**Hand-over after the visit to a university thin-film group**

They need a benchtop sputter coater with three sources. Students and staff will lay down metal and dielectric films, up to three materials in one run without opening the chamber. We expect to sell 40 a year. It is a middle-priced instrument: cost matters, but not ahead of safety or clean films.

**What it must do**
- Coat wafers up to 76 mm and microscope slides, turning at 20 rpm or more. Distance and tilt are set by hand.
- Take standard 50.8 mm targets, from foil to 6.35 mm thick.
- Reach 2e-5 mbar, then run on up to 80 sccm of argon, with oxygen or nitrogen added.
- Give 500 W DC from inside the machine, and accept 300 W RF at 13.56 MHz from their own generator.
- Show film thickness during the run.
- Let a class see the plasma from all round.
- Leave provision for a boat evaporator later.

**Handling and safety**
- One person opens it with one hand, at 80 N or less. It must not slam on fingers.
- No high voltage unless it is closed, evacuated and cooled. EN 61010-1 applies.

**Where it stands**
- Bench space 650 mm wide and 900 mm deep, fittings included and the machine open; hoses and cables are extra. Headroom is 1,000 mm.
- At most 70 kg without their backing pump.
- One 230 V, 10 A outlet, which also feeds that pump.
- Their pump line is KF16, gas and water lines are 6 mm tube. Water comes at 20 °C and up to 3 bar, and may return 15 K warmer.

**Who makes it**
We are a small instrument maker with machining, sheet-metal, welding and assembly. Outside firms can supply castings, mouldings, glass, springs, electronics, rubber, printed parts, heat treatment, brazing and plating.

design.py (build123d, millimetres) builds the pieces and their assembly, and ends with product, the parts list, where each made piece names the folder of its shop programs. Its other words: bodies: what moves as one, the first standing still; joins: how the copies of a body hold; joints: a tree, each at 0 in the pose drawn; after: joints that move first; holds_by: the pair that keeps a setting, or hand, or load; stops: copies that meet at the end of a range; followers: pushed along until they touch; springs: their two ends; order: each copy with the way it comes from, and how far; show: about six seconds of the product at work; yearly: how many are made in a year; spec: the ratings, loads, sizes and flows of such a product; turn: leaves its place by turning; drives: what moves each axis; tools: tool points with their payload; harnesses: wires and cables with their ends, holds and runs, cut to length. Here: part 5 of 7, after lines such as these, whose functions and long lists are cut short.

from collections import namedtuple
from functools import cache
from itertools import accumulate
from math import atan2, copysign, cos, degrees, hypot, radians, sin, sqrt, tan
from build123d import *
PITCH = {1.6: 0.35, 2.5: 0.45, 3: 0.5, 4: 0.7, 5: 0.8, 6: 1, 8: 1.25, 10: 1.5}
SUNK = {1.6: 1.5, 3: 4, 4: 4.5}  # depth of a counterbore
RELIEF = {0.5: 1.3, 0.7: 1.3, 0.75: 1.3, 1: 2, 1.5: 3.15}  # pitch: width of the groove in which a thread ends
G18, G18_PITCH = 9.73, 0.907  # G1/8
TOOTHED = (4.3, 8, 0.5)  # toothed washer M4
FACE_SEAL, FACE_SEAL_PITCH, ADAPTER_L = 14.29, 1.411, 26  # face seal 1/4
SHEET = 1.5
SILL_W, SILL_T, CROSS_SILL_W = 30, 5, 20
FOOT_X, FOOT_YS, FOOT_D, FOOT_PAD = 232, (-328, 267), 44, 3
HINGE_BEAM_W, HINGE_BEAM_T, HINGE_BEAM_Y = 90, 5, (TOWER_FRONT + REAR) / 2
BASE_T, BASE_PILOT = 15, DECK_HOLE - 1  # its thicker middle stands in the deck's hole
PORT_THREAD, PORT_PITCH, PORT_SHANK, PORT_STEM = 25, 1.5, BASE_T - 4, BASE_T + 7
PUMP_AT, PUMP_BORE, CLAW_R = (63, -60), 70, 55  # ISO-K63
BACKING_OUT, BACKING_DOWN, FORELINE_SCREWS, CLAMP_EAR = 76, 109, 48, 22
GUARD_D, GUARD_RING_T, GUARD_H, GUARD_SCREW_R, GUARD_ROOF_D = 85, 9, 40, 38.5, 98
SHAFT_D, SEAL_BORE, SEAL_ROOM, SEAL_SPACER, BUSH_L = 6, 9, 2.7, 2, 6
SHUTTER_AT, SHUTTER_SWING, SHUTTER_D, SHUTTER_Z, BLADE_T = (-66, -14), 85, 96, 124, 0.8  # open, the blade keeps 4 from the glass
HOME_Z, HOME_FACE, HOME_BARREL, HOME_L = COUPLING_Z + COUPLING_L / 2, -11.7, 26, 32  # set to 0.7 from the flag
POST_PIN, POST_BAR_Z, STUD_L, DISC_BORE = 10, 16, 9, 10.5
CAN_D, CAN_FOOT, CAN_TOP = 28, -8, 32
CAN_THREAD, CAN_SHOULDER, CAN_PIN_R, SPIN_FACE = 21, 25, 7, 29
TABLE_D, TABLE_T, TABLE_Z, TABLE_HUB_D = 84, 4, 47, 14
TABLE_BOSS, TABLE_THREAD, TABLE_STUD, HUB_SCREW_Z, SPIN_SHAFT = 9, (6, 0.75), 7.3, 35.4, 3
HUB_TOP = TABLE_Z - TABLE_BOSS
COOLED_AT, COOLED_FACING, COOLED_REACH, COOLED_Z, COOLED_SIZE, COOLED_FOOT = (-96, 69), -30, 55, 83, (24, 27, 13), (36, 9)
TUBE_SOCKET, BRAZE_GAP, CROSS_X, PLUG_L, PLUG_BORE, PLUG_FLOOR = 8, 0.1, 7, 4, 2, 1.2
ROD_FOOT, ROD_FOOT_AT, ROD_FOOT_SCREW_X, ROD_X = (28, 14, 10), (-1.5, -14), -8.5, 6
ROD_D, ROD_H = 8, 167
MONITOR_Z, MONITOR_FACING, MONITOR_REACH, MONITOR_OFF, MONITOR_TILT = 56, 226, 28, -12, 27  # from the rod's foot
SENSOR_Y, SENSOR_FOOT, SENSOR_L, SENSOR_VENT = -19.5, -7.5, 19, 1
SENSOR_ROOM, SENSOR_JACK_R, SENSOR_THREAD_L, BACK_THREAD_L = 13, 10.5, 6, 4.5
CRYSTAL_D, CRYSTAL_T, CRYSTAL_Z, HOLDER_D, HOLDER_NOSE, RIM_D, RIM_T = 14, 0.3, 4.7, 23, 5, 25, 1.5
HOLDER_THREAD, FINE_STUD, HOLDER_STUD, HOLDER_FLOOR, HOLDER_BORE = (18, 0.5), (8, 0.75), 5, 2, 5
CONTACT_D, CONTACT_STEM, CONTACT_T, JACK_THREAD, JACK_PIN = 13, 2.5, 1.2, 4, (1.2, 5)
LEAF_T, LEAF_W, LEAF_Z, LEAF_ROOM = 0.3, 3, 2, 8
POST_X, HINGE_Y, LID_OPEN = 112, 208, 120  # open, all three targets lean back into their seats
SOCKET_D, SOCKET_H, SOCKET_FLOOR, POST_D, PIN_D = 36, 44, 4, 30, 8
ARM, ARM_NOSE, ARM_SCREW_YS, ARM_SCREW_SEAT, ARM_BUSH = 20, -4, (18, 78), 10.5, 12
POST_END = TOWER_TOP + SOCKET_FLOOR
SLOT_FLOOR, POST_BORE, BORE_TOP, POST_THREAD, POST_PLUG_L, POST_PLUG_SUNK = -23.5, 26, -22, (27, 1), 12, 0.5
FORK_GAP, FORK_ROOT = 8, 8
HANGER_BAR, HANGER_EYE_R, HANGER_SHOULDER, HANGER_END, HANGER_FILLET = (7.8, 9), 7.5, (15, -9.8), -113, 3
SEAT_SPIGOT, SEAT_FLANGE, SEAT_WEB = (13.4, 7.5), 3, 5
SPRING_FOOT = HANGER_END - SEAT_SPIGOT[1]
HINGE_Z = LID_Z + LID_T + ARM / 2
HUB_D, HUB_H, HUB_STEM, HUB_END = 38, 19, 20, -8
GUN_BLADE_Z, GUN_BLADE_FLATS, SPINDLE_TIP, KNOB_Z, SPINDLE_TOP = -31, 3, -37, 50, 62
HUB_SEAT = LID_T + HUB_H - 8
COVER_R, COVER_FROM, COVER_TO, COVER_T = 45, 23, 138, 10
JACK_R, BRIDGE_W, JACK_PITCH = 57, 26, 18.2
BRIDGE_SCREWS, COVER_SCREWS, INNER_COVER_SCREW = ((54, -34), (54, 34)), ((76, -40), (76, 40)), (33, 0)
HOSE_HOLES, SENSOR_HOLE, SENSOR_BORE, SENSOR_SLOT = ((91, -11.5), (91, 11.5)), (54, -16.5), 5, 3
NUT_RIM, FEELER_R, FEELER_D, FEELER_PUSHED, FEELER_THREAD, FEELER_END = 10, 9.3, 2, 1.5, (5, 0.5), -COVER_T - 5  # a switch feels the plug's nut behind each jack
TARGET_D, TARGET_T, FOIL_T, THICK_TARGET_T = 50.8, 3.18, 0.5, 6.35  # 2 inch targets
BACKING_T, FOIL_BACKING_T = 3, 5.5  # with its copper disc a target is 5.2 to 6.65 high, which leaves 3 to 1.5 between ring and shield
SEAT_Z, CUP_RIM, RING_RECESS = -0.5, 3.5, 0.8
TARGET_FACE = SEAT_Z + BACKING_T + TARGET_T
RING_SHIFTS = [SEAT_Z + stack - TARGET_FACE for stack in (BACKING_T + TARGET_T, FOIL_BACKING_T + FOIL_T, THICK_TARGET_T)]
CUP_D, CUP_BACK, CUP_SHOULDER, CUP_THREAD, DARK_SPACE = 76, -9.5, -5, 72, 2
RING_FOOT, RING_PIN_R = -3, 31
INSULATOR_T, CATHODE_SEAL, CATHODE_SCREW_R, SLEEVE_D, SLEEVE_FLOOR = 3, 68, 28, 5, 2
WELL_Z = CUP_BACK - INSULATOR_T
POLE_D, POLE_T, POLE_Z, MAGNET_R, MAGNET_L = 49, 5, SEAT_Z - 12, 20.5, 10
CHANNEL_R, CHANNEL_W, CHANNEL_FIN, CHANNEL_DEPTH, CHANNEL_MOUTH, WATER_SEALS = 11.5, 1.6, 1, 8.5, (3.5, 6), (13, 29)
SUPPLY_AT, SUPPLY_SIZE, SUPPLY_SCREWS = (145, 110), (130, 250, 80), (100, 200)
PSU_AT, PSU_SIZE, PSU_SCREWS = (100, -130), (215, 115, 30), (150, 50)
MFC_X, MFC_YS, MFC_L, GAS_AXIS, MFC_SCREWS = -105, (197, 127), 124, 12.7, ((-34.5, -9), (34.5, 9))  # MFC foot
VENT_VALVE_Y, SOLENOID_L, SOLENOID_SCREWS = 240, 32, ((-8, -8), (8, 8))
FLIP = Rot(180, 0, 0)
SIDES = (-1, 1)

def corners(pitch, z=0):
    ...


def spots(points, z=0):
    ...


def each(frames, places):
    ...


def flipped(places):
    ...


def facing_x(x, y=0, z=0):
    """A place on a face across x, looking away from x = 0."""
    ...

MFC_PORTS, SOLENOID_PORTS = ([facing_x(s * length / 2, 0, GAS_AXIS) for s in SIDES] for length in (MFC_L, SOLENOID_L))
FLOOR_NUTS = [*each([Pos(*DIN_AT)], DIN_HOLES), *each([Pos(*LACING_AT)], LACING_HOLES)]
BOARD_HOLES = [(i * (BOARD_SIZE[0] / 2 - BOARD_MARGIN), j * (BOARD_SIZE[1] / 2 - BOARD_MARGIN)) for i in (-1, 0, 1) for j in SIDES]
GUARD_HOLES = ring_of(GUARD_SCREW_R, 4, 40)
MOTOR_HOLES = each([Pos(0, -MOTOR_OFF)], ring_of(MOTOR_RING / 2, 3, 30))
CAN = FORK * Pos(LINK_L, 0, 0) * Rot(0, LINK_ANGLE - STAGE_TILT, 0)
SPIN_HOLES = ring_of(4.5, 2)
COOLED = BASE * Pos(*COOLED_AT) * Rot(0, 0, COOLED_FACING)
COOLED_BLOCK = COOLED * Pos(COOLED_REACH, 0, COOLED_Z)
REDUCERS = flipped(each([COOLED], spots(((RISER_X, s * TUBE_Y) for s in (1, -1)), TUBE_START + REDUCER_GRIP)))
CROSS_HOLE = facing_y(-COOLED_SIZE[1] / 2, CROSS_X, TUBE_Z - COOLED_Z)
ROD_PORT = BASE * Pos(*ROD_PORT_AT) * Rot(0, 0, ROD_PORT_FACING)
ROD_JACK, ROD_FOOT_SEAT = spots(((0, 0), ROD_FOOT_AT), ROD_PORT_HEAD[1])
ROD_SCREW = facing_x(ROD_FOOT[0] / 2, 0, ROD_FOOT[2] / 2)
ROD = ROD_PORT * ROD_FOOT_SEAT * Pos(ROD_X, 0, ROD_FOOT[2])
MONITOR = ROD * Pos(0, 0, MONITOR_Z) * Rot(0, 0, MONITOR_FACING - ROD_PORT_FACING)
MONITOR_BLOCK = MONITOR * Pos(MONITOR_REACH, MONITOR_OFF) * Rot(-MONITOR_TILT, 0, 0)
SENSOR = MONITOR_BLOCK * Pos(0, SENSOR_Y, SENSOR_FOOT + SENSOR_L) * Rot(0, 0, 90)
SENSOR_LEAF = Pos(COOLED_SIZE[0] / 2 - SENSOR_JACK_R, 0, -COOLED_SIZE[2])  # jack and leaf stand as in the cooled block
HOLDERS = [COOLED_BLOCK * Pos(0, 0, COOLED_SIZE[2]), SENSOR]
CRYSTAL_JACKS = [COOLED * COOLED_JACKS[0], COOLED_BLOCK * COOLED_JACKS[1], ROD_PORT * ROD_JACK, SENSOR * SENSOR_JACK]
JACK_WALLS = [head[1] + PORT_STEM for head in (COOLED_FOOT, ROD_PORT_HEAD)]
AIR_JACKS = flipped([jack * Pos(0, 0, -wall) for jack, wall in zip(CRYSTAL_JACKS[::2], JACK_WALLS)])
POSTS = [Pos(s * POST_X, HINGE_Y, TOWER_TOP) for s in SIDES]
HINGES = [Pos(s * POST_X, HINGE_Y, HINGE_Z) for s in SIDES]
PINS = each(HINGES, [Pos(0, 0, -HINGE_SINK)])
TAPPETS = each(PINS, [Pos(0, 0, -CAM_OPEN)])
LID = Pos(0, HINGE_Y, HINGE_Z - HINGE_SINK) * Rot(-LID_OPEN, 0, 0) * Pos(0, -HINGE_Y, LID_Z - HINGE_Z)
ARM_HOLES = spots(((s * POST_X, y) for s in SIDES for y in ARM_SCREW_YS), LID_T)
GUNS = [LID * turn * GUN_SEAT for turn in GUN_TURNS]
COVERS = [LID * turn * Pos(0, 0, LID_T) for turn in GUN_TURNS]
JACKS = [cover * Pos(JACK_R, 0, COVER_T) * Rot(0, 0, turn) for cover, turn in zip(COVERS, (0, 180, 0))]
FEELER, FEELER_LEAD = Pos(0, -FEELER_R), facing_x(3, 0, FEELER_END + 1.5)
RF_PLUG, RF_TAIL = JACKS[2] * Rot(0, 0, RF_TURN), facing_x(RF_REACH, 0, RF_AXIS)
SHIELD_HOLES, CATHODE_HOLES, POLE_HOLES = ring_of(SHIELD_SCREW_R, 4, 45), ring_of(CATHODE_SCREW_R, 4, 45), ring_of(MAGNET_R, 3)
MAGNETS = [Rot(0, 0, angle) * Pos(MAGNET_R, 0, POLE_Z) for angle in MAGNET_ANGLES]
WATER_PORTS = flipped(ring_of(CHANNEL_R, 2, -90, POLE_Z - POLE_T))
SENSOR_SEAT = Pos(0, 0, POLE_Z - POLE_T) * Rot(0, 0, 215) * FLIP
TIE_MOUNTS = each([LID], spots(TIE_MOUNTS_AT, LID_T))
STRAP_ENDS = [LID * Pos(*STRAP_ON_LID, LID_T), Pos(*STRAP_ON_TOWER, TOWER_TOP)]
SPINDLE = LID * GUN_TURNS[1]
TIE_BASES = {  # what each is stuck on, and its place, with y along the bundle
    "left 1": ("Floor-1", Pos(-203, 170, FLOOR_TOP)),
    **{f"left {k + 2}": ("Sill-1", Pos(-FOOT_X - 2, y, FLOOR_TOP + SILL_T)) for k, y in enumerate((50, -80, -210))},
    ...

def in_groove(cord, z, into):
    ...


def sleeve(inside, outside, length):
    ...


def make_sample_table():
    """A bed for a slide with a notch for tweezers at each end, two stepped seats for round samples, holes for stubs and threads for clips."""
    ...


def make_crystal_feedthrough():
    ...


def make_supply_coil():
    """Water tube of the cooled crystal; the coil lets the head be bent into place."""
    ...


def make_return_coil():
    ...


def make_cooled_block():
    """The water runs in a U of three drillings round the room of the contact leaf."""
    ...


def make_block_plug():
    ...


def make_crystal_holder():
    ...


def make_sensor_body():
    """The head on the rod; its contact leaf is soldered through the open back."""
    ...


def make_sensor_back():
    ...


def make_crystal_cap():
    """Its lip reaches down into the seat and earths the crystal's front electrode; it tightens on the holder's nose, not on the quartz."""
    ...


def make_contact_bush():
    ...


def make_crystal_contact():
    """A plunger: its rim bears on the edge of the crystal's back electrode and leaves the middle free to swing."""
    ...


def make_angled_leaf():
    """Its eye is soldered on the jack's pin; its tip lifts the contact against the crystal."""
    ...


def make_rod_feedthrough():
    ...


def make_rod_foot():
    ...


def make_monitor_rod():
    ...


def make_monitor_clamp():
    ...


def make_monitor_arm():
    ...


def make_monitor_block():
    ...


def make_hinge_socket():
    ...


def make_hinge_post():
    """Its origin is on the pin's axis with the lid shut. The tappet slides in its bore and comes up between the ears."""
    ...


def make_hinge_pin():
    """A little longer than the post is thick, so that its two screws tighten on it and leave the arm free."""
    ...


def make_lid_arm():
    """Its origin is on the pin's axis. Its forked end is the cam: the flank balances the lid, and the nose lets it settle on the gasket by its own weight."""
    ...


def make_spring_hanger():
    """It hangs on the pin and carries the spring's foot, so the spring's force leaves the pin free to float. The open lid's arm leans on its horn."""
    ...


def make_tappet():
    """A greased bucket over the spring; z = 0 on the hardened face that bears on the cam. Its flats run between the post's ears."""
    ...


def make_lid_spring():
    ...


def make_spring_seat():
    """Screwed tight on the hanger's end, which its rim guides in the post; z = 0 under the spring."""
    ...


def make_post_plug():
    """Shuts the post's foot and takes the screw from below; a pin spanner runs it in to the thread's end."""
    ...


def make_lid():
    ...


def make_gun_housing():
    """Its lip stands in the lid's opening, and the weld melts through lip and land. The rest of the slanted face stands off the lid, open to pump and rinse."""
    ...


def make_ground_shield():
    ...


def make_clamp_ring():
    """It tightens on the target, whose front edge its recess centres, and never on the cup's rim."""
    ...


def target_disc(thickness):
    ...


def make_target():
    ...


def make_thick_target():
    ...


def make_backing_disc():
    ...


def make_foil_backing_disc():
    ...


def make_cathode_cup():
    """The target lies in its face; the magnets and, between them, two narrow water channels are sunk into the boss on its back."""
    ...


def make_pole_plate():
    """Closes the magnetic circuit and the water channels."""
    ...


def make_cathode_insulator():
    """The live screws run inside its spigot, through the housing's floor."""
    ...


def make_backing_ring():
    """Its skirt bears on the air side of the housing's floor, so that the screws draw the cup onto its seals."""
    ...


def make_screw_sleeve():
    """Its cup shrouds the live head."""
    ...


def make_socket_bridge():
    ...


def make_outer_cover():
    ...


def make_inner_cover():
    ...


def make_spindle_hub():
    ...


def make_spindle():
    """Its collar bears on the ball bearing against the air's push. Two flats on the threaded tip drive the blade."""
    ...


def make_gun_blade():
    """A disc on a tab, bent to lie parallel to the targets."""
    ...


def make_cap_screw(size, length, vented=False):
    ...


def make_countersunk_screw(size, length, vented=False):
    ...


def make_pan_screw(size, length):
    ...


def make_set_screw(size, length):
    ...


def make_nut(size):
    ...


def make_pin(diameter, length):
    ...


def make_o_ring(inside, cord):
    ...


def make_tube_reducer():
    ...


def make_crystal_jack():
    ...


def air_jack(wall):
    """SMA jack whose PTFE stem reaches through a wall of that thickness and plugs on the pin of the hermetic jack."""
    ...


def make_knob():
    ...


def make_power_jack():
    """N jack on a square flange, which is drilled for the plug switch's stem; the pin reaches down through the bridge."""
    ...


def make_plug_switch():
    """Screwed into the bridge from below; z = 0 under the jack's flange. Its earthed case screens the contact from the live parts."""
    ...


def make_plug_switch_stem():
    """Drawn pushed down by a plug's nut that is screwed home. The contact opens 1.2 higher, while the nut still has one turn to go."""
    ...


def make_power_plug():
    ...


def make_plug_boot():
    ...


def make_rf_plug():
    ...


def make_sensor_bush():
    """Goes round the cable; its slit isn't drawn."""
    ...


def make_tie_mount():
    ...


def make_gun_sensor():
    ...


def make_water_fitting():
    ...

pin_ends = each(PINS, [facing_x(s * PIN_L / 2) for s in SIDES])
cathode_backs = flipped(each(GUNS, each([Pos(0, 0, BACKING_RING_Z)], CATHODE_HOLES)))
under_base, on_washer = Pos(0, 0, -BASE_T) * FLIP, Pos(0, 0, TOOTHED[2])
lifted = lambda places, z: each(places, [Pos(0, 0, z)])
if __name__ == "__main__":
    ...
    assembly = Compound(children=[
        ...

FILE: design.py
        CAN * Pos(0, 0, TABLE_Z) * make_sample_table(),  # Sample table-1
        COOLED * make_crystal_feedthrough(),  # Crystal feedthrough-1
        COOLED * make_supply_coil(),  # Supply coil-1
        COOLED * make_return_coil(),  # Return coil-1
        *[p * make_tube_reducer() for p in REDUCERS],  # Tube reducer
        COOLED_BLOCK * make_cooled_block(),  # Cooled block-1
        COOLED_BLOCK * CROSS_HOLE * Pos(0, 0, -PLUG_L) * make_block_plug(),  # Block plug-1
        *[p * make_crystal_jack() for p in CRYSTAL_JACKS],  # Crystal jack
        AIR_JACKS[0] * air_jack(JACK_WALLS[0]),  # Short air jack-1
        AIR_JACKS[1] * air_jack(JACK_WALLS[1]),  # Long air jack-1
        HOLDERS[0] * make_crystal_holder(),  # Crystal holder-1
        SENSOR * make_sensor_body(),  # Sensor body-1
        SENSOR * Pos(0, 0, -SENSOR_L) * make_sensor_back(),  # Sensor back-1
        *[p * make_contact_bush() for p in HOLDERS],  # Contact bush
        *[p * make_crystal_contact() for p in HOLDERS],  # Crystal contact
        *[p * make_angled_leaf() for p in (COOLED_BLOCK, SENSOR * SENSOR_LEAF)],  # Angled leaf
        *[p * make_pin(CRYSTAL_D, CRYSTAL_T) for p in lifted(HOLDERS, CRYSTAL_Z)],  # Crystal
        *[p * make_crystal_cap() for p in HOLDERS],  # Crystal cap
        ROD_PORT * make_rod_feedthrough(),  # Rod feedthrough-1
        ROD_PORT * ROD_FOOT_SEAT * make_rod_foot(),  # Rod foot-1
        ROD_PORT * ROD_FOOT_SEAT * Pos(ROD_FOOT_SCREW_X, 0, ROD_FOOT[2] - SUNK[4]) * make_cap_screw(4, 12, vented=True),  # Rod foot screw-1
        ROD * make_monitor_rod(),  # Monitor rod-1
        ROD_PORT * ROD_FOOT_SEAT * ROD_SCREW * make_set_screw(4, 4),  # Rod set screw-1
        MONITOR * make_monitor_clamp(),  # Monitor clamp-1
        MONITOR * Pos(0, MONITOR_OFF) * Rot(0, 90, 0) * make_monitor_arm(),  # Monitor arm-1

        MONITOR_BLOCK * make_monitor_block(),  # Monitor block-1
        *[p * make_set_screw(4, 6) for p in (MONITOR * facing_x(ROD_D / 2 + 6), MONITOR * Pos(0, MONITOR_OFF, SHAFT_D / 2 + 6))],  # Monitor set screw
        MONITOR_BLOCK * Pos(0, 0, SHAFT_D / 2 + 4) * make_set_screw(4, 4),  # Block set screw-1
        *[p * make_hinge_socket() for p in POSTS],  # Hinge socket
        *[p * make_hinge_post() for p in HINGES],  # Hinge post
        *[p * sleeve(10.5, 20, 2) for p in flipped(lifted(POSTS, -SHEET - HINGE_BEAM_T))],  # Post washer
        *[p * make_cap_screw(10, 25) for p in flipped(lifted(POSTS, -SHEET - HINGE_BEAM_T - 2))],  # Post screw
        *[p * Rot(0, 90, 0) * make_hinge_pin() for p in PINS],  # Hinge pin
        *[p * sleeve(4.3, 9, 0.8) for p in pin_ends],  # Pin washer
        *[p * make_cap_screw(4, 8) for p in lifted(pin_ends, 0.8)],  # Pin screw
        *[p * facing_x(s * (ARM / 2 + 0.05)) * sleeve(8.4, 16, 0.5) for p in PINS for s in SIDES],  # Thrust washer
        *[p * Rot(-LID_OPEN, 0, 0) * make_lid_arm() for p in PINS],  # Lid arm
        *[p * facing_x(s * FORK_GAP / 2) * sleeve(PIN_D + 0.03, ARM_BUSH + 0.04, (ARM - FORK_GAP) / 2) for p in PINS for s in SIDES],  # Arm bush
        *[p * make_spring_hanger() for p in PINS],  # Spring hanger
        *[p * make_tappet() for p in TAPPETS],  # Tappet
        *[p * make_lid_spring() for p in lifted(PINS, SPRING_FOOT)],  # Lid spring
        *[p * make_spring_seat() for p in lifted(PINS, SPRING_FOOT)],  # Spring seat
        *[p * make_cap_screw(5, 16) for p in flipped(lifted(PINS, HANGER_END - SEAT_WEB))],  # Seat screw
        *[p * make_post_plug() for p in lifted(POSTS, SOCKET_FLOOR + POST_PLUG_SUNK)],  # Post plug
        *[LID * p * make_cap_screw(5, 16) for p in lifted(ARM_HOLES, ARM_SCREW_SEAT)],  # Arm screw
        LID * make_lid(),  # Lid-1
        *[p * make_gun_housing() for p in GUNS],  # Gun housing
        *[p * make_ground_shield() for p in GUNS],  # Ground shield
        *[p * make_countersunk_screw(4, 10, vented=True) for p in each(GUNS, SHIELD_HOLES)],  # Shield screw
        *[p * Pos(0, 0, shift) * make_clamp_ring() for p, shift in zip(GUNS, RING_SHIFTS)],  # Clamp ring
        GUNS[0] * Pos(0, 0, SEAT_Z) * make_backing_disc(),  # Backing disc-1
        GUNS[0] * Pos(0, 0, SEAT_Z + BACKING_T) * make_target(),  # Target-1
        GUNS[1] * Pos(0, 0, SEAT_Z) * make_foil_backing_disc(),  # Foil backing disc-1
        GUNS[1] * Pos(0, 0, SEAT_Z + FOIL_BACKING_T) * target_disc(FOIL_T),  # Foil target-1
        GUNS[2] * Pos(0, 0, SEAT_Z) * make_thick_target(),  # Thick target-1
        *[p * make_cathode_cup() for p in GUNS],  # Cathode cup
        *[p * make_pin(10, MAGNET_L) for p in lifted(GUNS, POLE_Z)],  # Centre magnet
        *[p * make_pin(6, MAGNET_L) for p in each(GUNS, MAGNETS)],  # Ring magnet
        *[p * in_groove(1.5, POLE_Z, 1) * make_o_ring(WATER_SEALS[0], 1.5) for p in GUNS],  # Inner water seal
        *[p * in_groove(1.5, POLE_Z, 1) * make_o_ring(WATER_SEALS[1], 1.5) for p in GUNS],  # Outer water seal
        *[p * make_pole_plate() for p in GUNS],  # Pole plate
        *[p * make_cap_screw(3, 10) for p in flipped(each(GUNS, lifted(POLE_HOLES, POLE_Z - POLE_T)))],  # Pole screw
        *[p * make_water_fitting() for p in each(GUNS, WATER_PORTS)],  # Gun fitting
        *[p * SENSOR_SEAT * make_gun_sensor() for p in GUNS],  # Gun sensor
        *[p * make_cathode_insulator() for p in GUNS],  # Cathode insulator
        *[p * make_o_ring(CATHODE_SEAL, 2) for p in each(GUNS, [in_groove(2, WELL_Z, -1), in_groove(2, CUP_BACK, 1)])],  # Cathode seal
        *[p * make_backing_ring() for p in GUNS],  # Backing ring
        *[p * make_screw_sleeve() for p in cathode_backs],  # Screw sleeve
        *[p * make_cap_screw(3, 25) for p in lifted(cathode_backs, SLEEVE_FLOOR)],  # Cathode screw
        *[p * make_socket_bridge() for p in COVERS],  # Socket bridge
        *[p * make_cap_screw(4, 10) for p in each(COVERS, spots(BRIDGE_SCREWS, COVER_T - SUNK[4]))],  # Bridge screw
        *[p * make_power_jack() for p in JACKS],  # Power jack
        *[p * FEELER * make_plug_switch() for p in JACKS],  # Plug switch
        *[p * FEELER * Pos(0, 0, z) * make_plug_switch_stem() for p, z in zip(JACKS, (0, FEELER_PUSHED, 0))],  # Plug switch stem
        *[p * make_pan_screw(3, 8) for p in each(JACKS, corners((JACK_PITCH, JACK_PITCH), 2))],  # Jack screw
        JACKS[0] * make_power_plug(),  # Power plug-1
        JACKS[0] * make_plug_boot(),  # Plug boot-1
        RF_PLUG * make_rf_plug(),  # RF plug-1
        *[p * Pos(*SENSOR_HOLE) * make_sensor_bush() for p in COVERS],  # Sensor bush
        *[p * make_outer_cover() for p in COVERS],  # Outer cover
        *[p * make_inner_cover() for p in COVERS],  # Inner cover
        *[p * make_cap_screw(3, 10) for p in each(COVERS, spots([*COVER_SCREWS, INNER_COVER_SCREW], COVER_T - SUNK[3]))],  # Cover screw
        *[p * make_tie_mount() for p in TIE_MOUNTS],  # Tie mount
        *[p * make_pan_screw(3, 6) for p in lifted(TIE_MOUNTS, 2)],  # Tie mount screw
        *[p * sleeve(*TOOTHED) for p in STRAP_ENDS],  # Strap washer
        STRAP_ENDS[0] * on_washer * make_pan_screw(4, 6),  # Earth strap screw-1
        STRAP_ENDS[1] * on_washer * make_pan_screw(4, 8),  # Tower strap screw-1
        LID * make_spindle_hub(),  # Spindle hub-1
        LID * FLIP * make_nut(HUB_STEM),  # Hub nut-1
        LID * Pos(0, 0, HUB_SEAT) * sleeve(13, 22, 7),  # Spindle bearing outer-1
        LID * Pos(0, 0, HUB_SEAT) * sleeve(8, 12.5, 7),  # Spindle bearing inner-1
        SPINDLE * make_spindle(),  # Spindle-1
        SPINDLE * Pos(0, 0, KNOB_Z) * make_knob(),  # Knob-1
        SPINDLE * Pos(0, 0, KNOB_Z) * FLIP * make_nut(8),  # Knob nut-1
        SPINDLE * Pos(0, 0, GUN_BLADE_Z) * make_gun_blade(),  # Gun blade-1
        SPINDLE * Pos(0, 0, GUN_BLADE_Z - BLADE_T) * FLIP * sleeve(4.3, 12, 1),  # Blade washer-1
        SPINDLE * Pos(0, 0, GUN_BLADE_Z - BLADE_T - 1) * FLIP * make_nut(4),  # Blade nut-1
    ])


# The product

def at(frame, x=0, y=0, z=0):
    return [round(v, 3) for v in (frame * Pos(x, y, z)).position]


def way(frame, x=0, y=0, z=0):
    return [round(v, 5) for v in (frame * Pos(x, y, z)).position - frame.position]


def named(piece, count, batch=0):
    return [f"{piece}-{batch * count + k + 1}" for k in range(count)]


def one(*pieces, batch=0):
    return [f"{piece}-{batch + 1}" for piece in pieces]


def put(copies, frame=Pos(), x=0, y=0, z=0):
    """A step of the order: the copies come from x, y, z in that frame."""
    travel = hypot(x, y, z)
    return {"put": copies, "from": way(frame, x / travel, y / travel, z / travel), "travel": travel}


def group(name, first, *steps):
    return {"group": name, "steps": [{"put": first}, *steps]}


def thread(male, d, pitch, start, end, frame=Pos()):
    return {"male": male, "d": d, "pitch": pitch, "from": at(frame, z=start), "to": at(frame, z=end)}


def relieved(male, d, pitch, shoulder, end):
    return thread(male, d, pitch, shoulder + copysign(RELIEF[pitch], end - shoulder), end)


def tapped(places, size, depth):
    return [thread(False, size, PITCH[size], 0, -depth, place) for place in places]


def made(material, finish, *pieces, **more):
    return {piece: {"folder": piece.lower().replace(" ", "_"), "material": material, "finish": finish, **more} for piece in pieces}


def stock(what, *pieces, **more):
    return {piece: {"bought": what, **more} for piece in pieces}


def unit(what, material, finish, grams, *threads):
    return {"bought": what, "material": material, "finish": finish, "grams": grams, **({"threads": list(threads)} if threads else {})}


STAINLESS, ALUMINIUM, WHITE = "stainless steel 304", "aluminium 6061-T6", "#eeeeec paint"
A2, YELLOW, FKM = {"material": STAINLESS, "finish": "stainless"}, {"finish": "brass"}, {"material": "rubber FKM", "finish": "black rubber"}
TURBO, WIDE_GAUGE = "turbomolecular pump ISO-K63, 70 l/s, backing KF16, with brushless motor 24 V 110 W", "vacuum gauge KF25, wide range, cold cathode"
TOUCH, PUMP_PANEL = "touch screen display unit 7 inch, 24 V 6 W", "turbo pump display unit 3 U x 21 HP, 24 V 5 W"
SPUR_MOTOR, MICRO_MOTOR = "gear motor 37 mm, 12 V, 35 rpm, 0.7 N m, encoder", "vacuum gear motor 10 x 12, dry-lubricated, 12 V, 30 rpm"
FAN_UNIT, BALL_VALVE = "axial fan 80 x 80 x 25, 64 m3/h, with brushless motor 24 V 2 W", "mini ball valve G1/4 with wall nipple M20 and hose nut 6, 15 bar"
FLOW_UNIT, UNION, LEAD_IN = "mass flow controller 1/4 face seal, 0.1 slm, 28.5 wide", "push-in bulkhead connector M14, 6 mm", "vacuum lead-in M8, 2 x 1 A, with seal and plug"
FOOT_UNIT, N_PLUG, RF_SOCKET_UNIT = "levelling foot M8 x 30, base 44, rubber pad, 120 kg", "N plug with boot for cable 5, 1.5 kV", "M12 A panel socket, 4 pins, front mount, 250 V 4 A"
DC_UNIT, PSU_UNIT = "DC sputter supply module 230 V to 1200 V 500 mA, 600 W, plus earthed to its case, with bleeder", "enclosed power supply 230 V to 24 V 8.8 A, 200 W"
HOME_UNIT, KEY_UNIT = "inductive sensor M5, flush, 1.5 mm, PNP 24 V, with lead", "key switch for hole 22, off - on - start, sprung from start, key free at off, 2 NO 24 V 1 A"
STOP_UNIT = "emergency stop button for hole 16, head 29, latching, 2 NC with direct opening, 24 V 2 A"
FEELER_UNIT = "plunger switch M5 x 0.5, stem 2, stroke 3, closes after 0.3, 2 N, 1 NO 24 V 20 mA, with lead"
PUMP_FAN_UNIT = "axial fan 60 x 60 x 25, 38 m3/h, with brushless motor 24 V 2 W"
GAS_STEEL, PIPE_STUD, FACE_SEAL_NUT = "stainless steel 316", thread(True, G18, G18_PITCH, 0, -6), thread(False, FACE_SEAL, FACE_SEAL_PITCH, -11, 0)

PIECES = {
    **made("steel DC01", WHITE, "Deck", "Tower", "Left side", "Right side", "Left panel frame", "Right panel frame", "Left panel", "Right panel", "Screen well",
           "Well cheek", "Screen plate", "Drip tray", "Gutter"),
    **made("mild steel S235", WHITE, "Sill", "Cross sill", "Deck beam", "Hinge beam"),
    **made("mild steel S235", "zinc steel", "Display rail"),
    **made("aluminium 5052-H32", "aluminium", "Floor", "Lacing bar", "Name plate", "Type plate"),
    **made("brass C360", "brass", "Manifold", "Spring seat", "Post plug"),
    **made("stainless steel 316", "stainless", "Gas link"),
    **made("FR4", "green plastic", "Control board"),
    **made("borosilicate glass 3.3", "clear", "Glass cylinder"),
    **made("polycarbonate", "clear", "Splinter guard"),
    **made(STAINLESS, "stainless", "Base plate", "Guard ring", "Guard spacer", "Shutter feedthrough", "Shutter shaft", "Shutter arm", "Coupling", "Motor bracket",
           "Stop plate", "Stage post", "Stage fork", "Table hub", "Crystal feedthrough", "Supply coil", "Return coil", "Cooled block", "Block plug", "Crystal holder", "Sensor body",
           "Sensor back", "Rod feedthrough", "Rod foot", "Monitor clamp", "Monitor block", "Hinge pin", "Lid", "Clamp ring", "Spindle hub", "Spindle"),
    **made(STAINLESS, "polished stainless", "Guard roof", "Gauge cap", "Electrode ball", "Shutter blade", "Crystal cap", "Monitor rod", "Monitor arm", "Hinge socket",
           "Hinge post", "Gun housing", "Ground shield", "Gun blade"),
    **made(ALUMINIUM, "aluminium", "Gauge clamp", "Stage block", "Motor can", "Can cap", "Sample table", "Socket bridge"),
    **made("stainless steel 420", "stainless", "Lid arm", "Spring hanger"),
    **made("case-hardening steel 16MnCr5", "chrome", "Tappet"),
    **made("spring steel", "blackened steel", "Lid spring"),
    **made("PTFE", "white plastic", "Electrode insulator", "Seal bush", "Seal spacer", "Stage disc"),
    **made("PEEK", "#c9b99b plastic", "Cathode insulator", "Backing ring", "Screw sleeve", "Contact bush"),
    **made("phosphor bronze", "gold", "Crystal contact"),
    **made("phosphor bronze", "gold", "Angled leaf", flexible=True),
    **made("copper OFHC", "copper", "Cathode cup", "Backing disc", "Foil backing disc"),
    **made("stainless steel 430", "stainless", "Pole plate"),
    **made("titanium grade 2", "titanium", "Target", "Thick target"),
    **made("acrylic", "clear", "Outer cover", "Inner cover"),
    **stock("ISO7045 M4x8", "Panel screw", "Screen screw", "Display rail screw", "Floor screw", "Foreline screw", "RF clip screw", **YELLOW),
    **stock("ISO7045 M4x6", "Mounting rail screw", "Earth strap screw", **A2),
    **stock("ISO4017 M4x6", "Base earth screw", **A2),
    **stock("ISO7045 M4x8", "Manifold screw", "Lacing bar screw", "Tower strap screw", **A2),
    **stock("ISO4017 M4x8", "Unit screw", **A2),  # a spanner reaches them under the standing machine
    **stock("ISO4017 M4x6", "Supply screw", **A2),  # the 24 V supply allows 4 mm of screw
    **stock("ISO7045 M4x20", "Clip screw", **A2),
    **stock("ISO4762 M3x4", "Home flag screw"),  # plain steel, which the inductive sensor sees best
    **stock("ISO7045 M3x6", "Tie mount screw", **A2),
    **stock("ISO7045 M3x8", "Display screw", "Board screw", "Jack screw", **A2),
    **stock("ISO7045 M4x35", "Fan screw", "Pump fan screw", **A2),
    **stock("ISO10642 M3x12", "Outlet screw"),
    **stock("ISO10642 M4x10 vented", "Shield screw", **A2),
    **stock("ISO4762 M1.6x3", "Spin motor screw", **A2),
    **stock("ISO4017 M3x5", "Shutter motor screw", **A2),
    **stock("ISO4762 M3x8 vented", "Signal socket screw", **A2),
    **stock("ISO4762 M4x12 vented", "Rod foot screw", **A2),
    **stock("ISO4762 M3x10", "Pole screw", "Cover screw", **A2),
    **stock("ISO4762 M3x25", "Cathode screw", **A2),
    **stock("ISO4762 M4x8", "Base screw", "Pin screw", **A2),
    **stock("ISO4762 M4x20", "Foreline clamp screw", **A2),
    **stock("ISO4762 M4x10", "Bridge screw", **A2),
    **stock("ISO4762 M4x10 vented", "Pivot screw", **A2),
    **stock("ISO4017 M5x16", "Gauge screw", **A2),
    **stock("ISO4762 M5x16", "Arm screw", "Seat screw", **A2),
    **stock("ISO4762 M8x40", "Electrode screw", **A2),
    **stock("ISO4017 M8x35", "Claw bolt", **A2),
    **stock("ISO4762 M10x25", "Post screw"),
    **stock("ISO4026 M2.5x6", "Hub set screw", **A2),
    **stock("ISO4026 M3x12", "Stage screw", **A2),
    **stock("ISO4026 M4x4", "Block set screw", "Rod set screw", **A2),
    **stock("ISO4026 M4x6", "Shutter set screw", "Monitor set screw", **A2),
    **stock("ISO4026 M4x20", "Shutter stop screw", **A2),
    **stock("ISO10511 M3", "Outlet nut", **A2),
    **stock("ISO10511 M4", "Fan nut", "Pump fan nut", **A2),
    **stock("ISO4032 M4", "Blade nut", "Guard nut", "Earth nut", **A2),
    **stock("ISO4032 M8", "Foot nut", "Motor lead in nut", "Knob nut", **A2),
    **stock("ISO7089 M4", "Pin washer", **A2),
    **stock("ISO7089 M8", "Claw washer", **A2),
    **stock("ISO7089 M10", "Post washer"),
    **stock("DIN137 M4", "Pivot washer", **A2),  # drawn flat, as they lie under the tightened screws
    **stock("CLINCH M4", "Panel nut", "Screen nut", "Foreline nut", "RF clip nut", "Floor nut"),
    **stock("STANDOFF M3x12", "Board standoff"),
    **stock("ISO2338 3x8", "Stop pin", **A2),
    **stock("ORING 6x2", "Shaft seal", **FKM),
    **stock("ORING 13x1.5", "Ball seal", "Inner water seal", **FKM),
    **stock("ORING 22x1.5", "Electrode seal", **FKM),
    **stock("ORING 28x2", "Port seal", **FKM),
    **stock("ORING 29x1.5", "Outer water seal", **FKM),
    **stock("ORING 68x2", "Cathode seal", **FKM),
    **stock("BEARING 686", "Shutter bearing outer", "Shutter bearing inner"),
    **stock("BEARING 608", "Spindle bearing outer", "Spindle bearing inner"),
    "Arm bush": unit("sintered bronze bush 8 x 12 x 6", "sintered bronze", "bronze", 2.5),
    "Centre magnet": unit("disc magnet 10 x 10, N42SH, 150 C", "NdFeB", "nickel", 5.9),  # south pole toward the target
    "Ring magnet": unit("disc magnet 6 x 10, N42SH, 150 C", "NdFeB", "nickel", 2.1),  # north poles toward the target
    "Blade screw": unit("low head socket screw DIN 7984 M4 x 8", STAINLESS, "stainless", 1.4, thread(True, 4, PITCH[4], 0, -8)),
    "Electrode washer": unit("large washer ISO 7093 M8, 24 x 2", STAINLESS, "stainless", 6.3),
    "Disc spring": unit("disc spring 16 x 8.2 x 0.9, free height 1.25, pressed to 1.05", "spring steel 51CrV4", "blackened steel", 1.05),
    "Manifold plug": unit("screw plug M5 with sealing ring, 10 bar", "brass", "nickel", 2, thread(True, 5, PITCH[5], 0, -4)),
    "Thrust washer": unit("PTFE washer 8.4 x 16 x 0.5", "PTFE", "white plastic", 0.2),
    "Wall union nut": unit("panel nut M14 x 1", "brass", "nickel", 3, thread(False, 14, 1, 0, 4)),
    "Water valve nut": unit("panel nut M20 x 1.5", "brass", "nickel", 8, thread(False, 20, 1.5, 0, 5)),
    "Blade washer": unit("wide washer 4.3 x 12 x 1", STAINLESS, "stainless", 0.8),
    "Hub nut": unit("stainless lock nut M20 x 1.5", STAINLESS, "stainless", 7.5, thread(False, HUB_STEM, 1.5, 0, 5)),
    "Port nut": unit("panel nut M25 x 1.5", "brass", "nickel", 16, thread(False, PORT_THREAD, 1.5, 0, 5)),
    "Chamber gasket": unit("L gasket for a glass cylinder of 300", "rubber FKM", "black rubber", 175),
    "Guard mesh": unit("wire cloth sleeve 85 x 42", STAINLESS, "steel", 14),
    "Gauge mesh": unit("wire cloth sleeve 34 x 37.5", STAINLESS, "steel", 5),
    "Pump case": unit(TURBO, STAINLESS, "stainless", 927),
    "Pump foot": unit(TURBO, "aluminium with motor and electronics", "aluminium", 1320),
    "Pump stator": unit(TURBO, "aluminium", "aluminium", 110),
    "Pump rotor": unit(TURBO, "aluminium", "aluminium", 250),
    "Pump ring": unit("ISO63 centering ring, 304, and its FKM O-ring", STAINLESS, "stainless", 39.7),
    "Pump seal": unit("ISO63 centering ring, 304, and its FKM O-ring", "rubber FKM", "black rubber", 10.4),
    "Gauge ring": unit("KF25 centering ring, 304, and its FKM O-ring", STAINLESS, "stainless", 7.6),
    "Gauge seal": unit("KF25 centering ring, 304, and its FKM O-ring", "rubber FKM", "black rubber", 3.8),
    "Foreline ring": unit("KF16 centering ring, 304, and its FKM O-ring", STAINLESS, "stainless", 2.5),
    "Foreline seal": unit("KF16 centering ring, 304, and its FKM O-ring", "rubber FKM", "black rubber", 2.7),
    "Claw": unit("ISO-K wall claw 63-100 for M8", "aluminium", "aluminium", 22),
    "Foreline clamp": unit("half shell of a bolted KF16 clamp", "aluminium", "aluminium", 20, *tapped([facing_x(10, -CLAMP_EAR)], 4, 9.2)),
    "Foreline hose": unit("vacuum bellows hose KF16, 294 long, with wall plate", STAINLESS, "stainless", 190),
    "Gauge port": unit(WIDE_GAUGE, STAINLESS, "stainless", 44),
    "Gauge head": unit(WIDE_GAUGE, "aluminium and plastics", "grey paint", 560),
    "Diffuser": unit("sintered flat silencer G1/8", "sintered bronze", "brass", 8, thread(True, G18, G18_PITCH, 0, -5)),
    **dict.fromkeys(("Gas fitting", "Manifold inlet"), unit("compression fitting G1/8, tube 6", GAS_STEEL, "stainless", 20, PIPE_STUD)),
    "Vent fitting": unit("compression fitting G1/8, tube 6, with orifice 0.7", GAS_STEEL, "stainless", 20, PIPE_STUD),
    "Gas elbow": unit("compression elbow fitting G1/8, tube 6", GAS_STEEL, "stainless", 36, PIPE_STUD),
    "Gas tee": unit("compression tee fitting G1/8, tube 6", GAS_STEEL, "stainless", 48, PIPE_STUD),
    "Inlet elbow": unit("elbow fitting, face seal 1/4 female to tube 6", GAS_STEEL, "stainless", 60, FACE_SEAL_NUT),
    "Gas adapter": unit("adapter fitting, face seal 1/4 female to G1/8", GAS_STEEL, "stainless", 46, FACE_SEAL_NUT, thread(True, G18, G18_PITCH, ADAPTER_L, ADAPTER_L + 6)),
    "Tube reducer": unit("reducing fitting, compression for tube 3 to push-in for hose 4, 10 bar", "brass", "nickel", 7),
    "Vacuum switch": unit("vacuum switch G1/8, closes under 100 mbar, 24 V 2 A", STAINLESS, "stainless", 70, PIPE_STUD),
    "Flow switch": unit("water flow switch G1/8 to tube 6, closes over 0.8 l/min, reed contact 24 V 0.5 A, with lead", "brass", "brass", 110, PIPE_STUD),
    "Earth stud": unit("weld stud ISO 13918 M4 x 10", "steel", "copper", 1.1, thread(True, 4, PITCH[4], 0.8, 10)),
    "Tie base": unit("self-adhesive mount 13 x 13 for a cable tie", "PA6", "white plastic", 0.5),
    "Signal socket": unit("hermetic flange socket, shell 12S, 4 pins, with seal", STAINLESS, "nickel", 45),
    "Motor lead in": unit(LEAD_IN, "brass", "brass", 16, thread(True, 8, PITCH[8], -8, -BASE_T - 10)),
    "Motor lead in plug": unit(LEAD_IN, "PTFE", "white plastic", 7),
    "Crystal jack": unit("hermetic SMA jack M6 with seal and plug", "brass", "gold", 5, thread(True, 6, PITCH[6], 0, -JACK_THREAD)),
    "Long air jack": unit("SMA jack M6 with PTFE stem 4.1 x 31", "brass", "gold", 4, thread(True, 6, PITCH[6], 0, -JACK_THREAD)),
    "Short air jack": unit("SMA jack M6 with PTFE stem 4.1 x 27", "brass", "gold", 3.9, thread(True, 6, PITCH[6], 0, -JACK_THREAD)),
    "Home sensor": unit(HOME_UNIT, STAINLESS, "stainless", 3.9, thread(True, 5, 0.5, 0, HOME_BARREL)),
    "Home sensor cap": unit(HOME_UNIT, "PA66", "black plastic", 0.1),
    "Home sensor nut": unit("panel nut M5 x 0.5", "brass", "nickel", 0.5, thread(False, 5, 0.5, 0, 2.5)),
    **dict.fromkeys(("Strap washer", "Earth washer", "Panel washer", "Screen washer", "Manifold washer", "Unit washer"),
                    unit("toothed lock washer DIN 6798 A 4.3", STAINLESS, "stainless", 0.15)),
    "Crystal": unit("quartz crystal 14, 6 MHz", "quartz", "gold", 0.1),
    "Shutter motor": unit(SPUR_MOTOR, "steel", "zinc steel", 175, *tapped(MOTOR_HOLES, 3, 3)),
    "Shutter motor shaft": unit(SPUR_MOTOR, "steel", "steel", 7),
    "Spin motor": unit(MICRO_MOTOR, "steel", "steel", 8.5, *tapped(SPIN_HOLES, 1.6, 1.5)),
    "Spin motor shaft": unit(MICRO_MOTOR, "steel", "steel", 0.75),
    "Fan frame": unit(FAN_UNIT, "pbt, glass-filled", "black plastic", 46.5),
    "Fan rotor": unit(FAN_UNIT, "pbt, glass-filled, on a steel ring magnet", "dark grey plastic", 30),
    "Pump fan frame": unit(PUMP_FAN_UNIT, "pbt, glass-filled", "black plastic", 37.7),
    "Pump fan rotor": unit(PUMP_FAN_UNIT, "pbt, glass-filled, on a steel ring magnet", "dark grey plastic", 26),
    "Knob": unit("lobed knob 43, M8 bush", "bakelite", "black plastic", 32, thread(False, 8, PITCH[8], 0, 14)),
    "Power jack": unit("N jack, square flange, 1.5 kV", "brass", "nickel", 32, thread(True, 15.88, 1.058, 9.5, 16)),
    "Plug switch": unit(FEELER_UNIT, STAINLESS, "stainless", 2.3, thread(True, *FEELER_THREAD, -COVER_T, -0.5)),
    "Plug switch stem": unit(FEELER_UNIT, STAINLESS, "stainless", 0.5),
    "Foil target": unit("silver sputter target 50.8 x 0.5", "silver", "polished stainless", 10.6),
    "Power plug": unit(N_PLUG, "brass", "nickel", 42, thread(False, 15.88, 1.058, 10, 16)),
    "Plug boot": unit(N_PLUG, "PVC", "black plastic", 0.6),
    "RF plug": unit("angled N plug for cable 10, 1.5 kV", "brass", "nickel", 78, thread(False, 15.88, 1.058, 10, 16)),
    "Sensor bush": unit("slit rubber cable bush 2.8 x 5 x 10, with collar", "rubber EPDM", "black rubber", 0.2),
    **dict.fromkeys(("Gun fitting", "Manifold fitting"), unit("push-in fitting M5, 4 mm tube, straight, 10 bar", "brass", "nickel", 7.7, thread(True, 5, PITCH[5], 0, -4))),
    "Tie mount": unit("screw-on saddle M3 for a cable tie", "PA6", "white plastic", 0.4),
    "Gun sensor": unit("temperature sensor NTC 10 k, M3 stud, insulated for 2.5 kV, with lead", "alumina", "white plastic", 1.8, thread(True, 3, PITCH[3], 0, -4)),
    "Touch panel": unit(TOUCH, "pc-abs v0", "#38383a plastic", 500),
    "Touch glass": unit(TOUCH, "glass", "black plastic", 18),
    "Touch screen": unit(TOUCH, "glass", "#bfdcec plastic", 35),
    "Touch panel clip": unit("mounting clip M4 for a touch screen", "steel", "zinc steel", 4, *tapped([Pos(5.5, 0, -14)], 4, 5)),
    "Pump display": unit(PUMP_PANEL, "aluminium", "#aab7bb paint", 390),
    "Pump display window": unit(PUMP_PANEL, "glass", "#1f7fa8 plastic", 8),
    "Pump display key": unit(PUMP_PANEL, "PET", "dark grey plastic", 0.3),
    "USB socket": unit("USB-A panel socket, snap-in", "PA6", "black plastic", 12),
    "Blanking plug": unit("hole plug 13 mm, head 16", "PA6", "black plastic", 1),
    "Cable gland": unit("cable gland M12 x 1.5, cable 3.5 to 7 mm", "PA6", "grey plastic", 4, thread(True, 12, 1.5, 0, -8)),
    "Hose grommet": unit("rubber grommet with a push-in cone, bore 12, groove 18 x 1.5", "rubber EPDM", "black rubber", 2),
    "Wall union": unit(UNION, "brass", "nickel", 28, thread(True, 14, 1, 0, -12)),
    "Wall union collar": unit(UNION, "acetal (POM)", "black plastic", 0.5),
    "Water valve": unit(BALL_VALVE, "brass", "nickel", 140, thread(True, 20, 1.5, 0, -12)),
    "Water valve lever": unit(BALL_VALVE, "aluminium", "#1f5fae paint", 8),
    "Pump outlet": unit("earthed panel socket 230 V 16 A", "PA6", "black plastic", 40),
    "Pump plug": unit("angled earthed plug 230 V 16 A", "PVC", "black plastic", 70),
    "Mains inlet": unit("IEC appliance inlet with switch and fuse, C14, 10 A, snap-in, 1.5 mm", "PA6", "black plastic", 28.5),
    "Key switch head": unit(KEY_UNIT, "PA6", "black plastic", 18, thread(True, 22, 1.5, -SHEET, -12)),
    "Key switch lock": unit(KEY_UNIT, "zinc alloy", "chrome", 24),
    "Key switch nut": unit(KEY_UNIT, "PA6", "grey plastic", 2.5, thread(False, 22, 1.5, 0, 5)),
    "Stop button": unit(STOP_UNIT, "PA66", "yellow plastic", 10, thread(True, 16, 1, -SHEET, -12)),
    "Stop button cap": unit(STOP_UNIT, "PA66", "red plastic", 8),
    "Stop button nut": unit(STOP_UNIT, "brass", "nickel", 2.8, thread(False, 16, 1, 0, 3)),
    "RF socket": unit(RF_SOCKET_UNIT, "brass", "nickel", 18, thread(True, 16, 1.5, 0, -15)),
    "RF socket insert": unit(RF_SOCKET_UNIT, "PA66", "black plastic", 2.8),
    "RF socket nut": unit("panel nut M16 x 1.5", "brass", "nickel", 2.8, thread(False, 16, 1.5, 0, 3)),
    "RF clip": unit("black nylon loop clip for cable 10, hole for M4", "PA66", "black plastic", 0.8),
    "Foot": unit(FOOT_UNIT, STAINLESS, "stainless", 55, thread(True, 8, PITCH[8], 15, 42)),
    "Foot pad": unit(FOOT_UNIT, "rubber NBR", "black rubber", 5),
    "Sputter supply": unit(DC_UNIT, "aluminium", "aluminium", 3200, *tapped(flipped(corners(SUPPLY_SCREWS)), 4, 6)),
    "Supply header": unit(DC_UNIT, "PA66 V0", "green plastic", 3),
    "Supply terminals": unit(PSU_UNIT, "PA66 V0", "black plastic", 30),
    "Low voltage supply": unit(PSU_UNIT, "aluminium", "aluminium", 630, *tapped(flipped(corners(PSU_SCREWS)), 4, 4)),
    "Flow controller block": unit(FLOW_UNIT, GAS_STEEL, "stainless", 436, *tapped(flipped(spots(MFC_SCREWS)), 4, 5),
                                  *(thread(True, FACE_SEAL, FACE_SEAL_PITCH, -13, -1.5, port) for port in MFC_PORTS)),
    "Flow controller case": unit(FLOW_UNIT, "aluminium sheet and electronics", "grey paint", 300),
    "Gas valve": unit("solenoid valve 2/2, G1/8, 24 V 4 W, closed at rest", "stainless steel 316", "stainless", 190, *tapped(flipped(spots(SOLENOID_SCREWS)), 4, 5),
                      *(thread(False, G18, G18_PITCH, 0, -8, port) for port in SOLENOID_PORTS)),
    "Mounting rail": unit("top-hat rail 35 x 7.5, 200 long", "steel", "zinc steel", 69),
    "Circuit breaker": unit("circuit breaker 2-pole C10 230 V", "PA6-GF30 V0", "light grey plastic", 135.5),
    "Contactor": unit("mini contactor for rail, 9 A, 1 NC mirror contact, 24 V DC coil", "PA6-GF30 V0", "light grey plastic", 129.6),
    "Pump relay": unit("installation contactor for rail, 20 A, motors to 1.1 kW at 230 V, 24 V DC coil 2 W", "PA6-GF30 V0", "light grey plastic", 130),
    "Live terminal": unit("distribution terminal block for rail, 8 x 2.5 mm2, 24 A, grey", "PA6-GF30 V0", "light grey plastic", 30),
    "Neutral terminal": unit("distribution terminal block for rail, 8 x 2.5 mm2, 24 A, blue", "PA6-GF30 V0", "#2f6fc0 plastic", 30),
    "Earth terminal": unit("earth terminal block for rail, 8 x 2.5 mm2, its foot bonds the rail", "PA6-GF30 V0", "#8fbf3a plastic", 42),
    "End bracket": unit("end bracket for rail, 6 wide", "PA6-GF30 V0", "light grey plastic", 5),
}

for piece, threads in {
    "Cathode cup": [relieved(True, CUP_THREAD, 1, CUP_SHOULDER, CUP_RIM)],
    "Clamp ring": [relieved(False, CUP_THREAD, 1, TARGET_FACE - RING_RECESS, RING_FOOT)],
    "Spindle hub": [thread(True, HUB_STEM, 1.5, HUB_END, 3)],
    "Spindle": [thread(True, 4, PITCH[4], SPINDLE_TIP, GUN_BLADE_Z - 1.1), thread(True, 8, PITCH[8], KNOB_Z - 10, SPINDLE_TOP)],
    **dict.fromkeys(("Shutter feedthrough", "Crystal feedthrough", "Rod feedthrough"), [relieved(True, PORT_THREAD, PORT_PITCH, -PORT_SHANK, -PORT_STEM)]),
    "Sill": tapped(spots(((0, y) for y in FOOT_YS), SILL_T / 2), 8, SILL_T),
    "Guard spacer": [relieved(True, 4, PITCH[4], 0, -GUARD_RING_T - 5), relieved(True, 4, PITCH[4], GUARD_H, GUARD_H + 5)],
    "Stage post": [relieved(True, 6, PITCH[6], 0, -STUD_L)],
    "Hinge post": [relieved(False, *POST_THREAD, POST_END - HINGE_Z + POST_PLUG_SUNK + POST_PLUG_L, POST_END - HINGE_Z)],
    "Post plug": [thread(True, *POST_THREAD, 0, POST_PLUG_L)],
    "Can cap": [thread(True, CAN_THREAD, 1, CAN_SHOULDER, CAN_TOP)],
    "Motor can": [relieved(False, CAN_THREAD, 1, CAN_SHOULDER, CAN_TOP)],
    "Table hub": [relieved(True, *TABLE_THREAD, HUB_TOP, HUB_TOP + TABLE_STUD)],
    "Sample table": [thread(False, *TABLE_THREAD, -TABLE_BOSS, TABLE_STUD - TABLE_BOSS)],
    "Crystal holder": [thread(True, *HOLDER_THREAD, 0, HOLDER_NOSE), relieved(True, *FINE_STUD, 0, -HOLDER_STUD)],
    "Sensor body": [relieved(True, *HOLDER_THREAD, 0, HOLDER_NOSE), relieved(False, *HOLDER_THREAD, SENSOR_THREAD_L - SENSOR_L, -SENSOR_L)],
    "Sensor back": [relieved(True, *HOLDER_THREAD, 0, BACK_THREAD_L)],
    "Crystal cap": [relieved(False, *HOLDER_THREAD, CRYSTAL_Z + CRYSTAL_T, 0.2)],
    "Cooled block": [thread(False, *FINE_STUD, LEAF_ROOM, COOLED_SIZE[2])],
    "Base plate": [*tapped([Pos()], 6, STUD_L + 1.5), *tapped(each(spots([PUMP_AT]), GUARD_HOLES), 4, 6)],
}.items():
    PIECES[piece]["threads"] = threads

GUN_PIECES = {"Gun housing": 1, "Ground shield": 1, "Shield screw": 4, "Clamp ring": 1, "Cathode cup": 1, "Centre magnet": 1, "Ring magnet": len(MAGNETS),
              "Inner water seal": 1, "Outer water seal": 1, "Pole plate": 1, "Pole screw": 3, "Gun fitting": 2, "Gun sensor": 1, "Cathode insulator": 1, "Cathode seal": 2,
              "Backing ring": 1, "Screw sleeve": len(CATHODE_HOLES), "Cathode screw": len(CATHODE_HOLES), "Socket bridge": 1, "Bridge screw": 2, "Power jack": 1,
              "Jack screw": 4, "Outer cover": 1, "Inner cover": 1, "Cover screw": 3, "Sensor bush": 1}
GUN_LOADS = (one("Backing disc", "Target"), one("Foil backing disc", "Foil target"), one("Thick target"))
RAIL_DEVICES = [*one("End bracket", "Circuit breaker", "Contactor", "Pump relay", "Live terminal", "Neutral terminal", "Earth terminal"), "End bracket-2"]
FLOOR_INSERTS = [*named("Board standoff", len(BOARD_HOLES)), *named("Floor nut", len(FLOOR_NUTS))]
STRAP_SCREWS = one("Earth strap screw", "Tower strap screw")
BODIES = {
    "frame": ["Deck-1"],
    "hinge pins": [*named("Hinge pin", 2), *named("Pin washer", 4), *named("Pin screw", 4), *named("Thrust washer", 4),
                   *named("Spring hanger", 2), *named("Lid spring", 2), *named("Spring seat", 2), *named("Seat screw", 2)],
    **{f"tappet {k + 1}": one("Tappet", batch=k) for k in range(2)},
    "lid": [*one("Lid", "Spindle hub", "Hub nut", "Spindle bearing outer", "Power plug", "Plug boot", "RF plug", "Strap washer", "Earth strap screw"),
            *one("Seal bush", "Seal spacer", batch=1), "Port seal-3", *named("Shaft seal", 2, 1), *named("Lid arm", 2), *named("Arm bush", 4), *named("Arm screw", 4),
            *named("Plug switch", 3), *named("Plug switch stem", 3), *(copy for load in GUN_LOADS for copy in load),
            *named("Tie mount", 2), *named("Tie mount screw", 2), *(copy for piece, count in GUN_PIECES.items() for copy in named(piece, count * len(GUNS)))],
    "gun shutter": one("Spindle", "Spindle bearing inner", "Knob", "Knob nut", "Gun blade", "Blade washer", "Blade nut"),
    "sample shutter": [*one("Shutter shaft", "Shutter bearing inner", "Shutter arm", "Shutter blade", "Coupling", "Shutter motor shaft", "Home flag screw"), *named("Blade screw", 2),
                       *named("Shutter set screw", 3), "Shutter stop screw-1"],
    "fork": one("Stage fork"),
    "can": [*one("Motor can", "Can cap", "Spin motor"), *named("Spin motor screw", 2), *named("Pivot screw", 2, 1), *named("Pivot washer", 2, 1), "Stop pin-2"],
    "table": one("Sample table", "Table hub", "Hub set screw", "Spin motor shaft"),
    "pump rotor": one("Pump rotor"),
    "fan rotor": one("Fan rotor"),
    "pump fan rotor": one("Pump fan rotor"),
    "key": one("Key switch lock"),
    "valve lever": one("Water valve lever"),
}
JOINS = [
    # the shell's seams are TIG welded and ground; frames and beams are spot or stitch welded
    *[[a, b, "weld"] for a, others in {
        "Deck-1": [*one("Tower", "Left side", "Right side", "Screen well", "Cross sill"), *named("Deck beam", 2), *named("Well cheek", 2)],
        "Tower-1": [*one("Left side", "Right side", "Hinge beam", "Drip tray"), "Cross sill-2", *named("Earth stud", 3)],
        "Left side-1": [*one("Left panel frame", "Sill", "Hinge beam"), *named("Deck beam", 2)],
        "Right side-1": [*one("Right panel frame", "Hinge beam"), "Sill-2", *named("Deck beam", 2)],
        "Screen well-1": named("Well cheek", 2),
        "Deck beam-2": one("Gutter"),
        "Motor bracket-1": one("Stop plate"),
        "Lid-1": named("Gun housing", 3),  # TIG, melted through to the vacuum side, which is flooded with argon
    }.items() for b in others],
    *[[coil, end, "braze"] for coil in one("Supply coil", "Return coil") for end in one("Crystal feedthrough", "Cooled block")],
    ["Block plug-1", "Cooled block-1", "braze"], ["Sensor body-1", "Monitor block-1", "braze"],  # all in one run of the vacuum furnace
    ["Angled leaf-1", "Crystal jack-2", "solder"], ["Angled leaf-2", "Crystal jack-4", "solder"],
    ["Contact bush-1", "Crystal holder-1", "press"], ["Contact bush-2", "Sensor body-1", "press"],
    *[[nut, frame, "press"] for k, frame in enumerate(one("Left panel frame", "Right panel frame")) for nut in named("Panel nut", 6, k)],
    *[[nut, "Screen well-1", "press"] for nut in named("Screen nut", 4)],
    *[[nut, "Tower-1", "press"] for nut in (*named("Foreline nut", 2), "RF clip nut-1")],
    *[[insert, "Floor-1", "press"] for insert in FLOOR_INSERTS],
    *[[bush, arm, "press"] for k, arm in enumerate(named("Lid arm", 2)) for bush in named("Arm bush", 2, k)],
    *[[*one("Sensor bush", "Socket bridge", batch=k), "press"] for k in range(3)],
    *[[gasket, "Glass cylinder-1", "press"] for gasket in named("Chamber gasket", 2)],  # stretched over the rim by hand
    *[[*one(*pair), "press"] for pair in (("Shutter bearing outer", "Shutter feedthrough"), ("Spindle bearing outer", "Spindle hub"), ("Spindle bearing inner", "Spindle"))],
    ["Gauge mesh-1", "Gauge cap-1", "press"],  # rolled up, it springs out against the bore
    ["Pump plug-1", "Pump outlet-1", "press"],  # plugged in and held by the contact springs
    ["Shutter bearing inner-1", "Shutter shaft-1", "glue"],  # retaining compound, on the air side
    ["Seal bush-1", "Shutter feedthrough-1", "snap"], ["Seal bush-2", "Spindle hub-1", "snap"],
    ["Name plate-1", "Deck-1", "glue"], ["Type plate-1", "Left side-1", "glue"],
    ["Splinter guard-1", "Base plate-1", "glue"],  # silicone, which gives way as the plastic warms
    ["Stop pin-1", "Stage block-1", "press"], ["Stop pin-2", "Motor can-1", "press"],
    *[[*one(*pair), "snap"] for pair in (("USB socket", "Deck"), ("Blanking plug", "Deck"), ("Mains inlet", "Tower"), ("Hose grommet", "Tower"))],
    *[[base, host, "glue"] for base, (host, _) in zip(named("Tie base", len(TIE_BASES)), TIE_BASES.values())],
    *[[fitting, "Gas link-1", "crimp"] for fitting in ("Gas elbow-2", "Gas tee-1")],  # each nut swages its ferrules on the tube
    *[[reducer, coil, "crimp"] for reducer, coil in zip(named("Tube reducer", 2), one("Supply coil", "Return coil"))],  # ferrules too
    *[[device, "Mounting rail-1", "snap"] for device in RAIL_DEVICES],
    *[[loose, "Base plate-1", "rests"] for loose in one("Chamber gasket", "Gauge cap")],
]
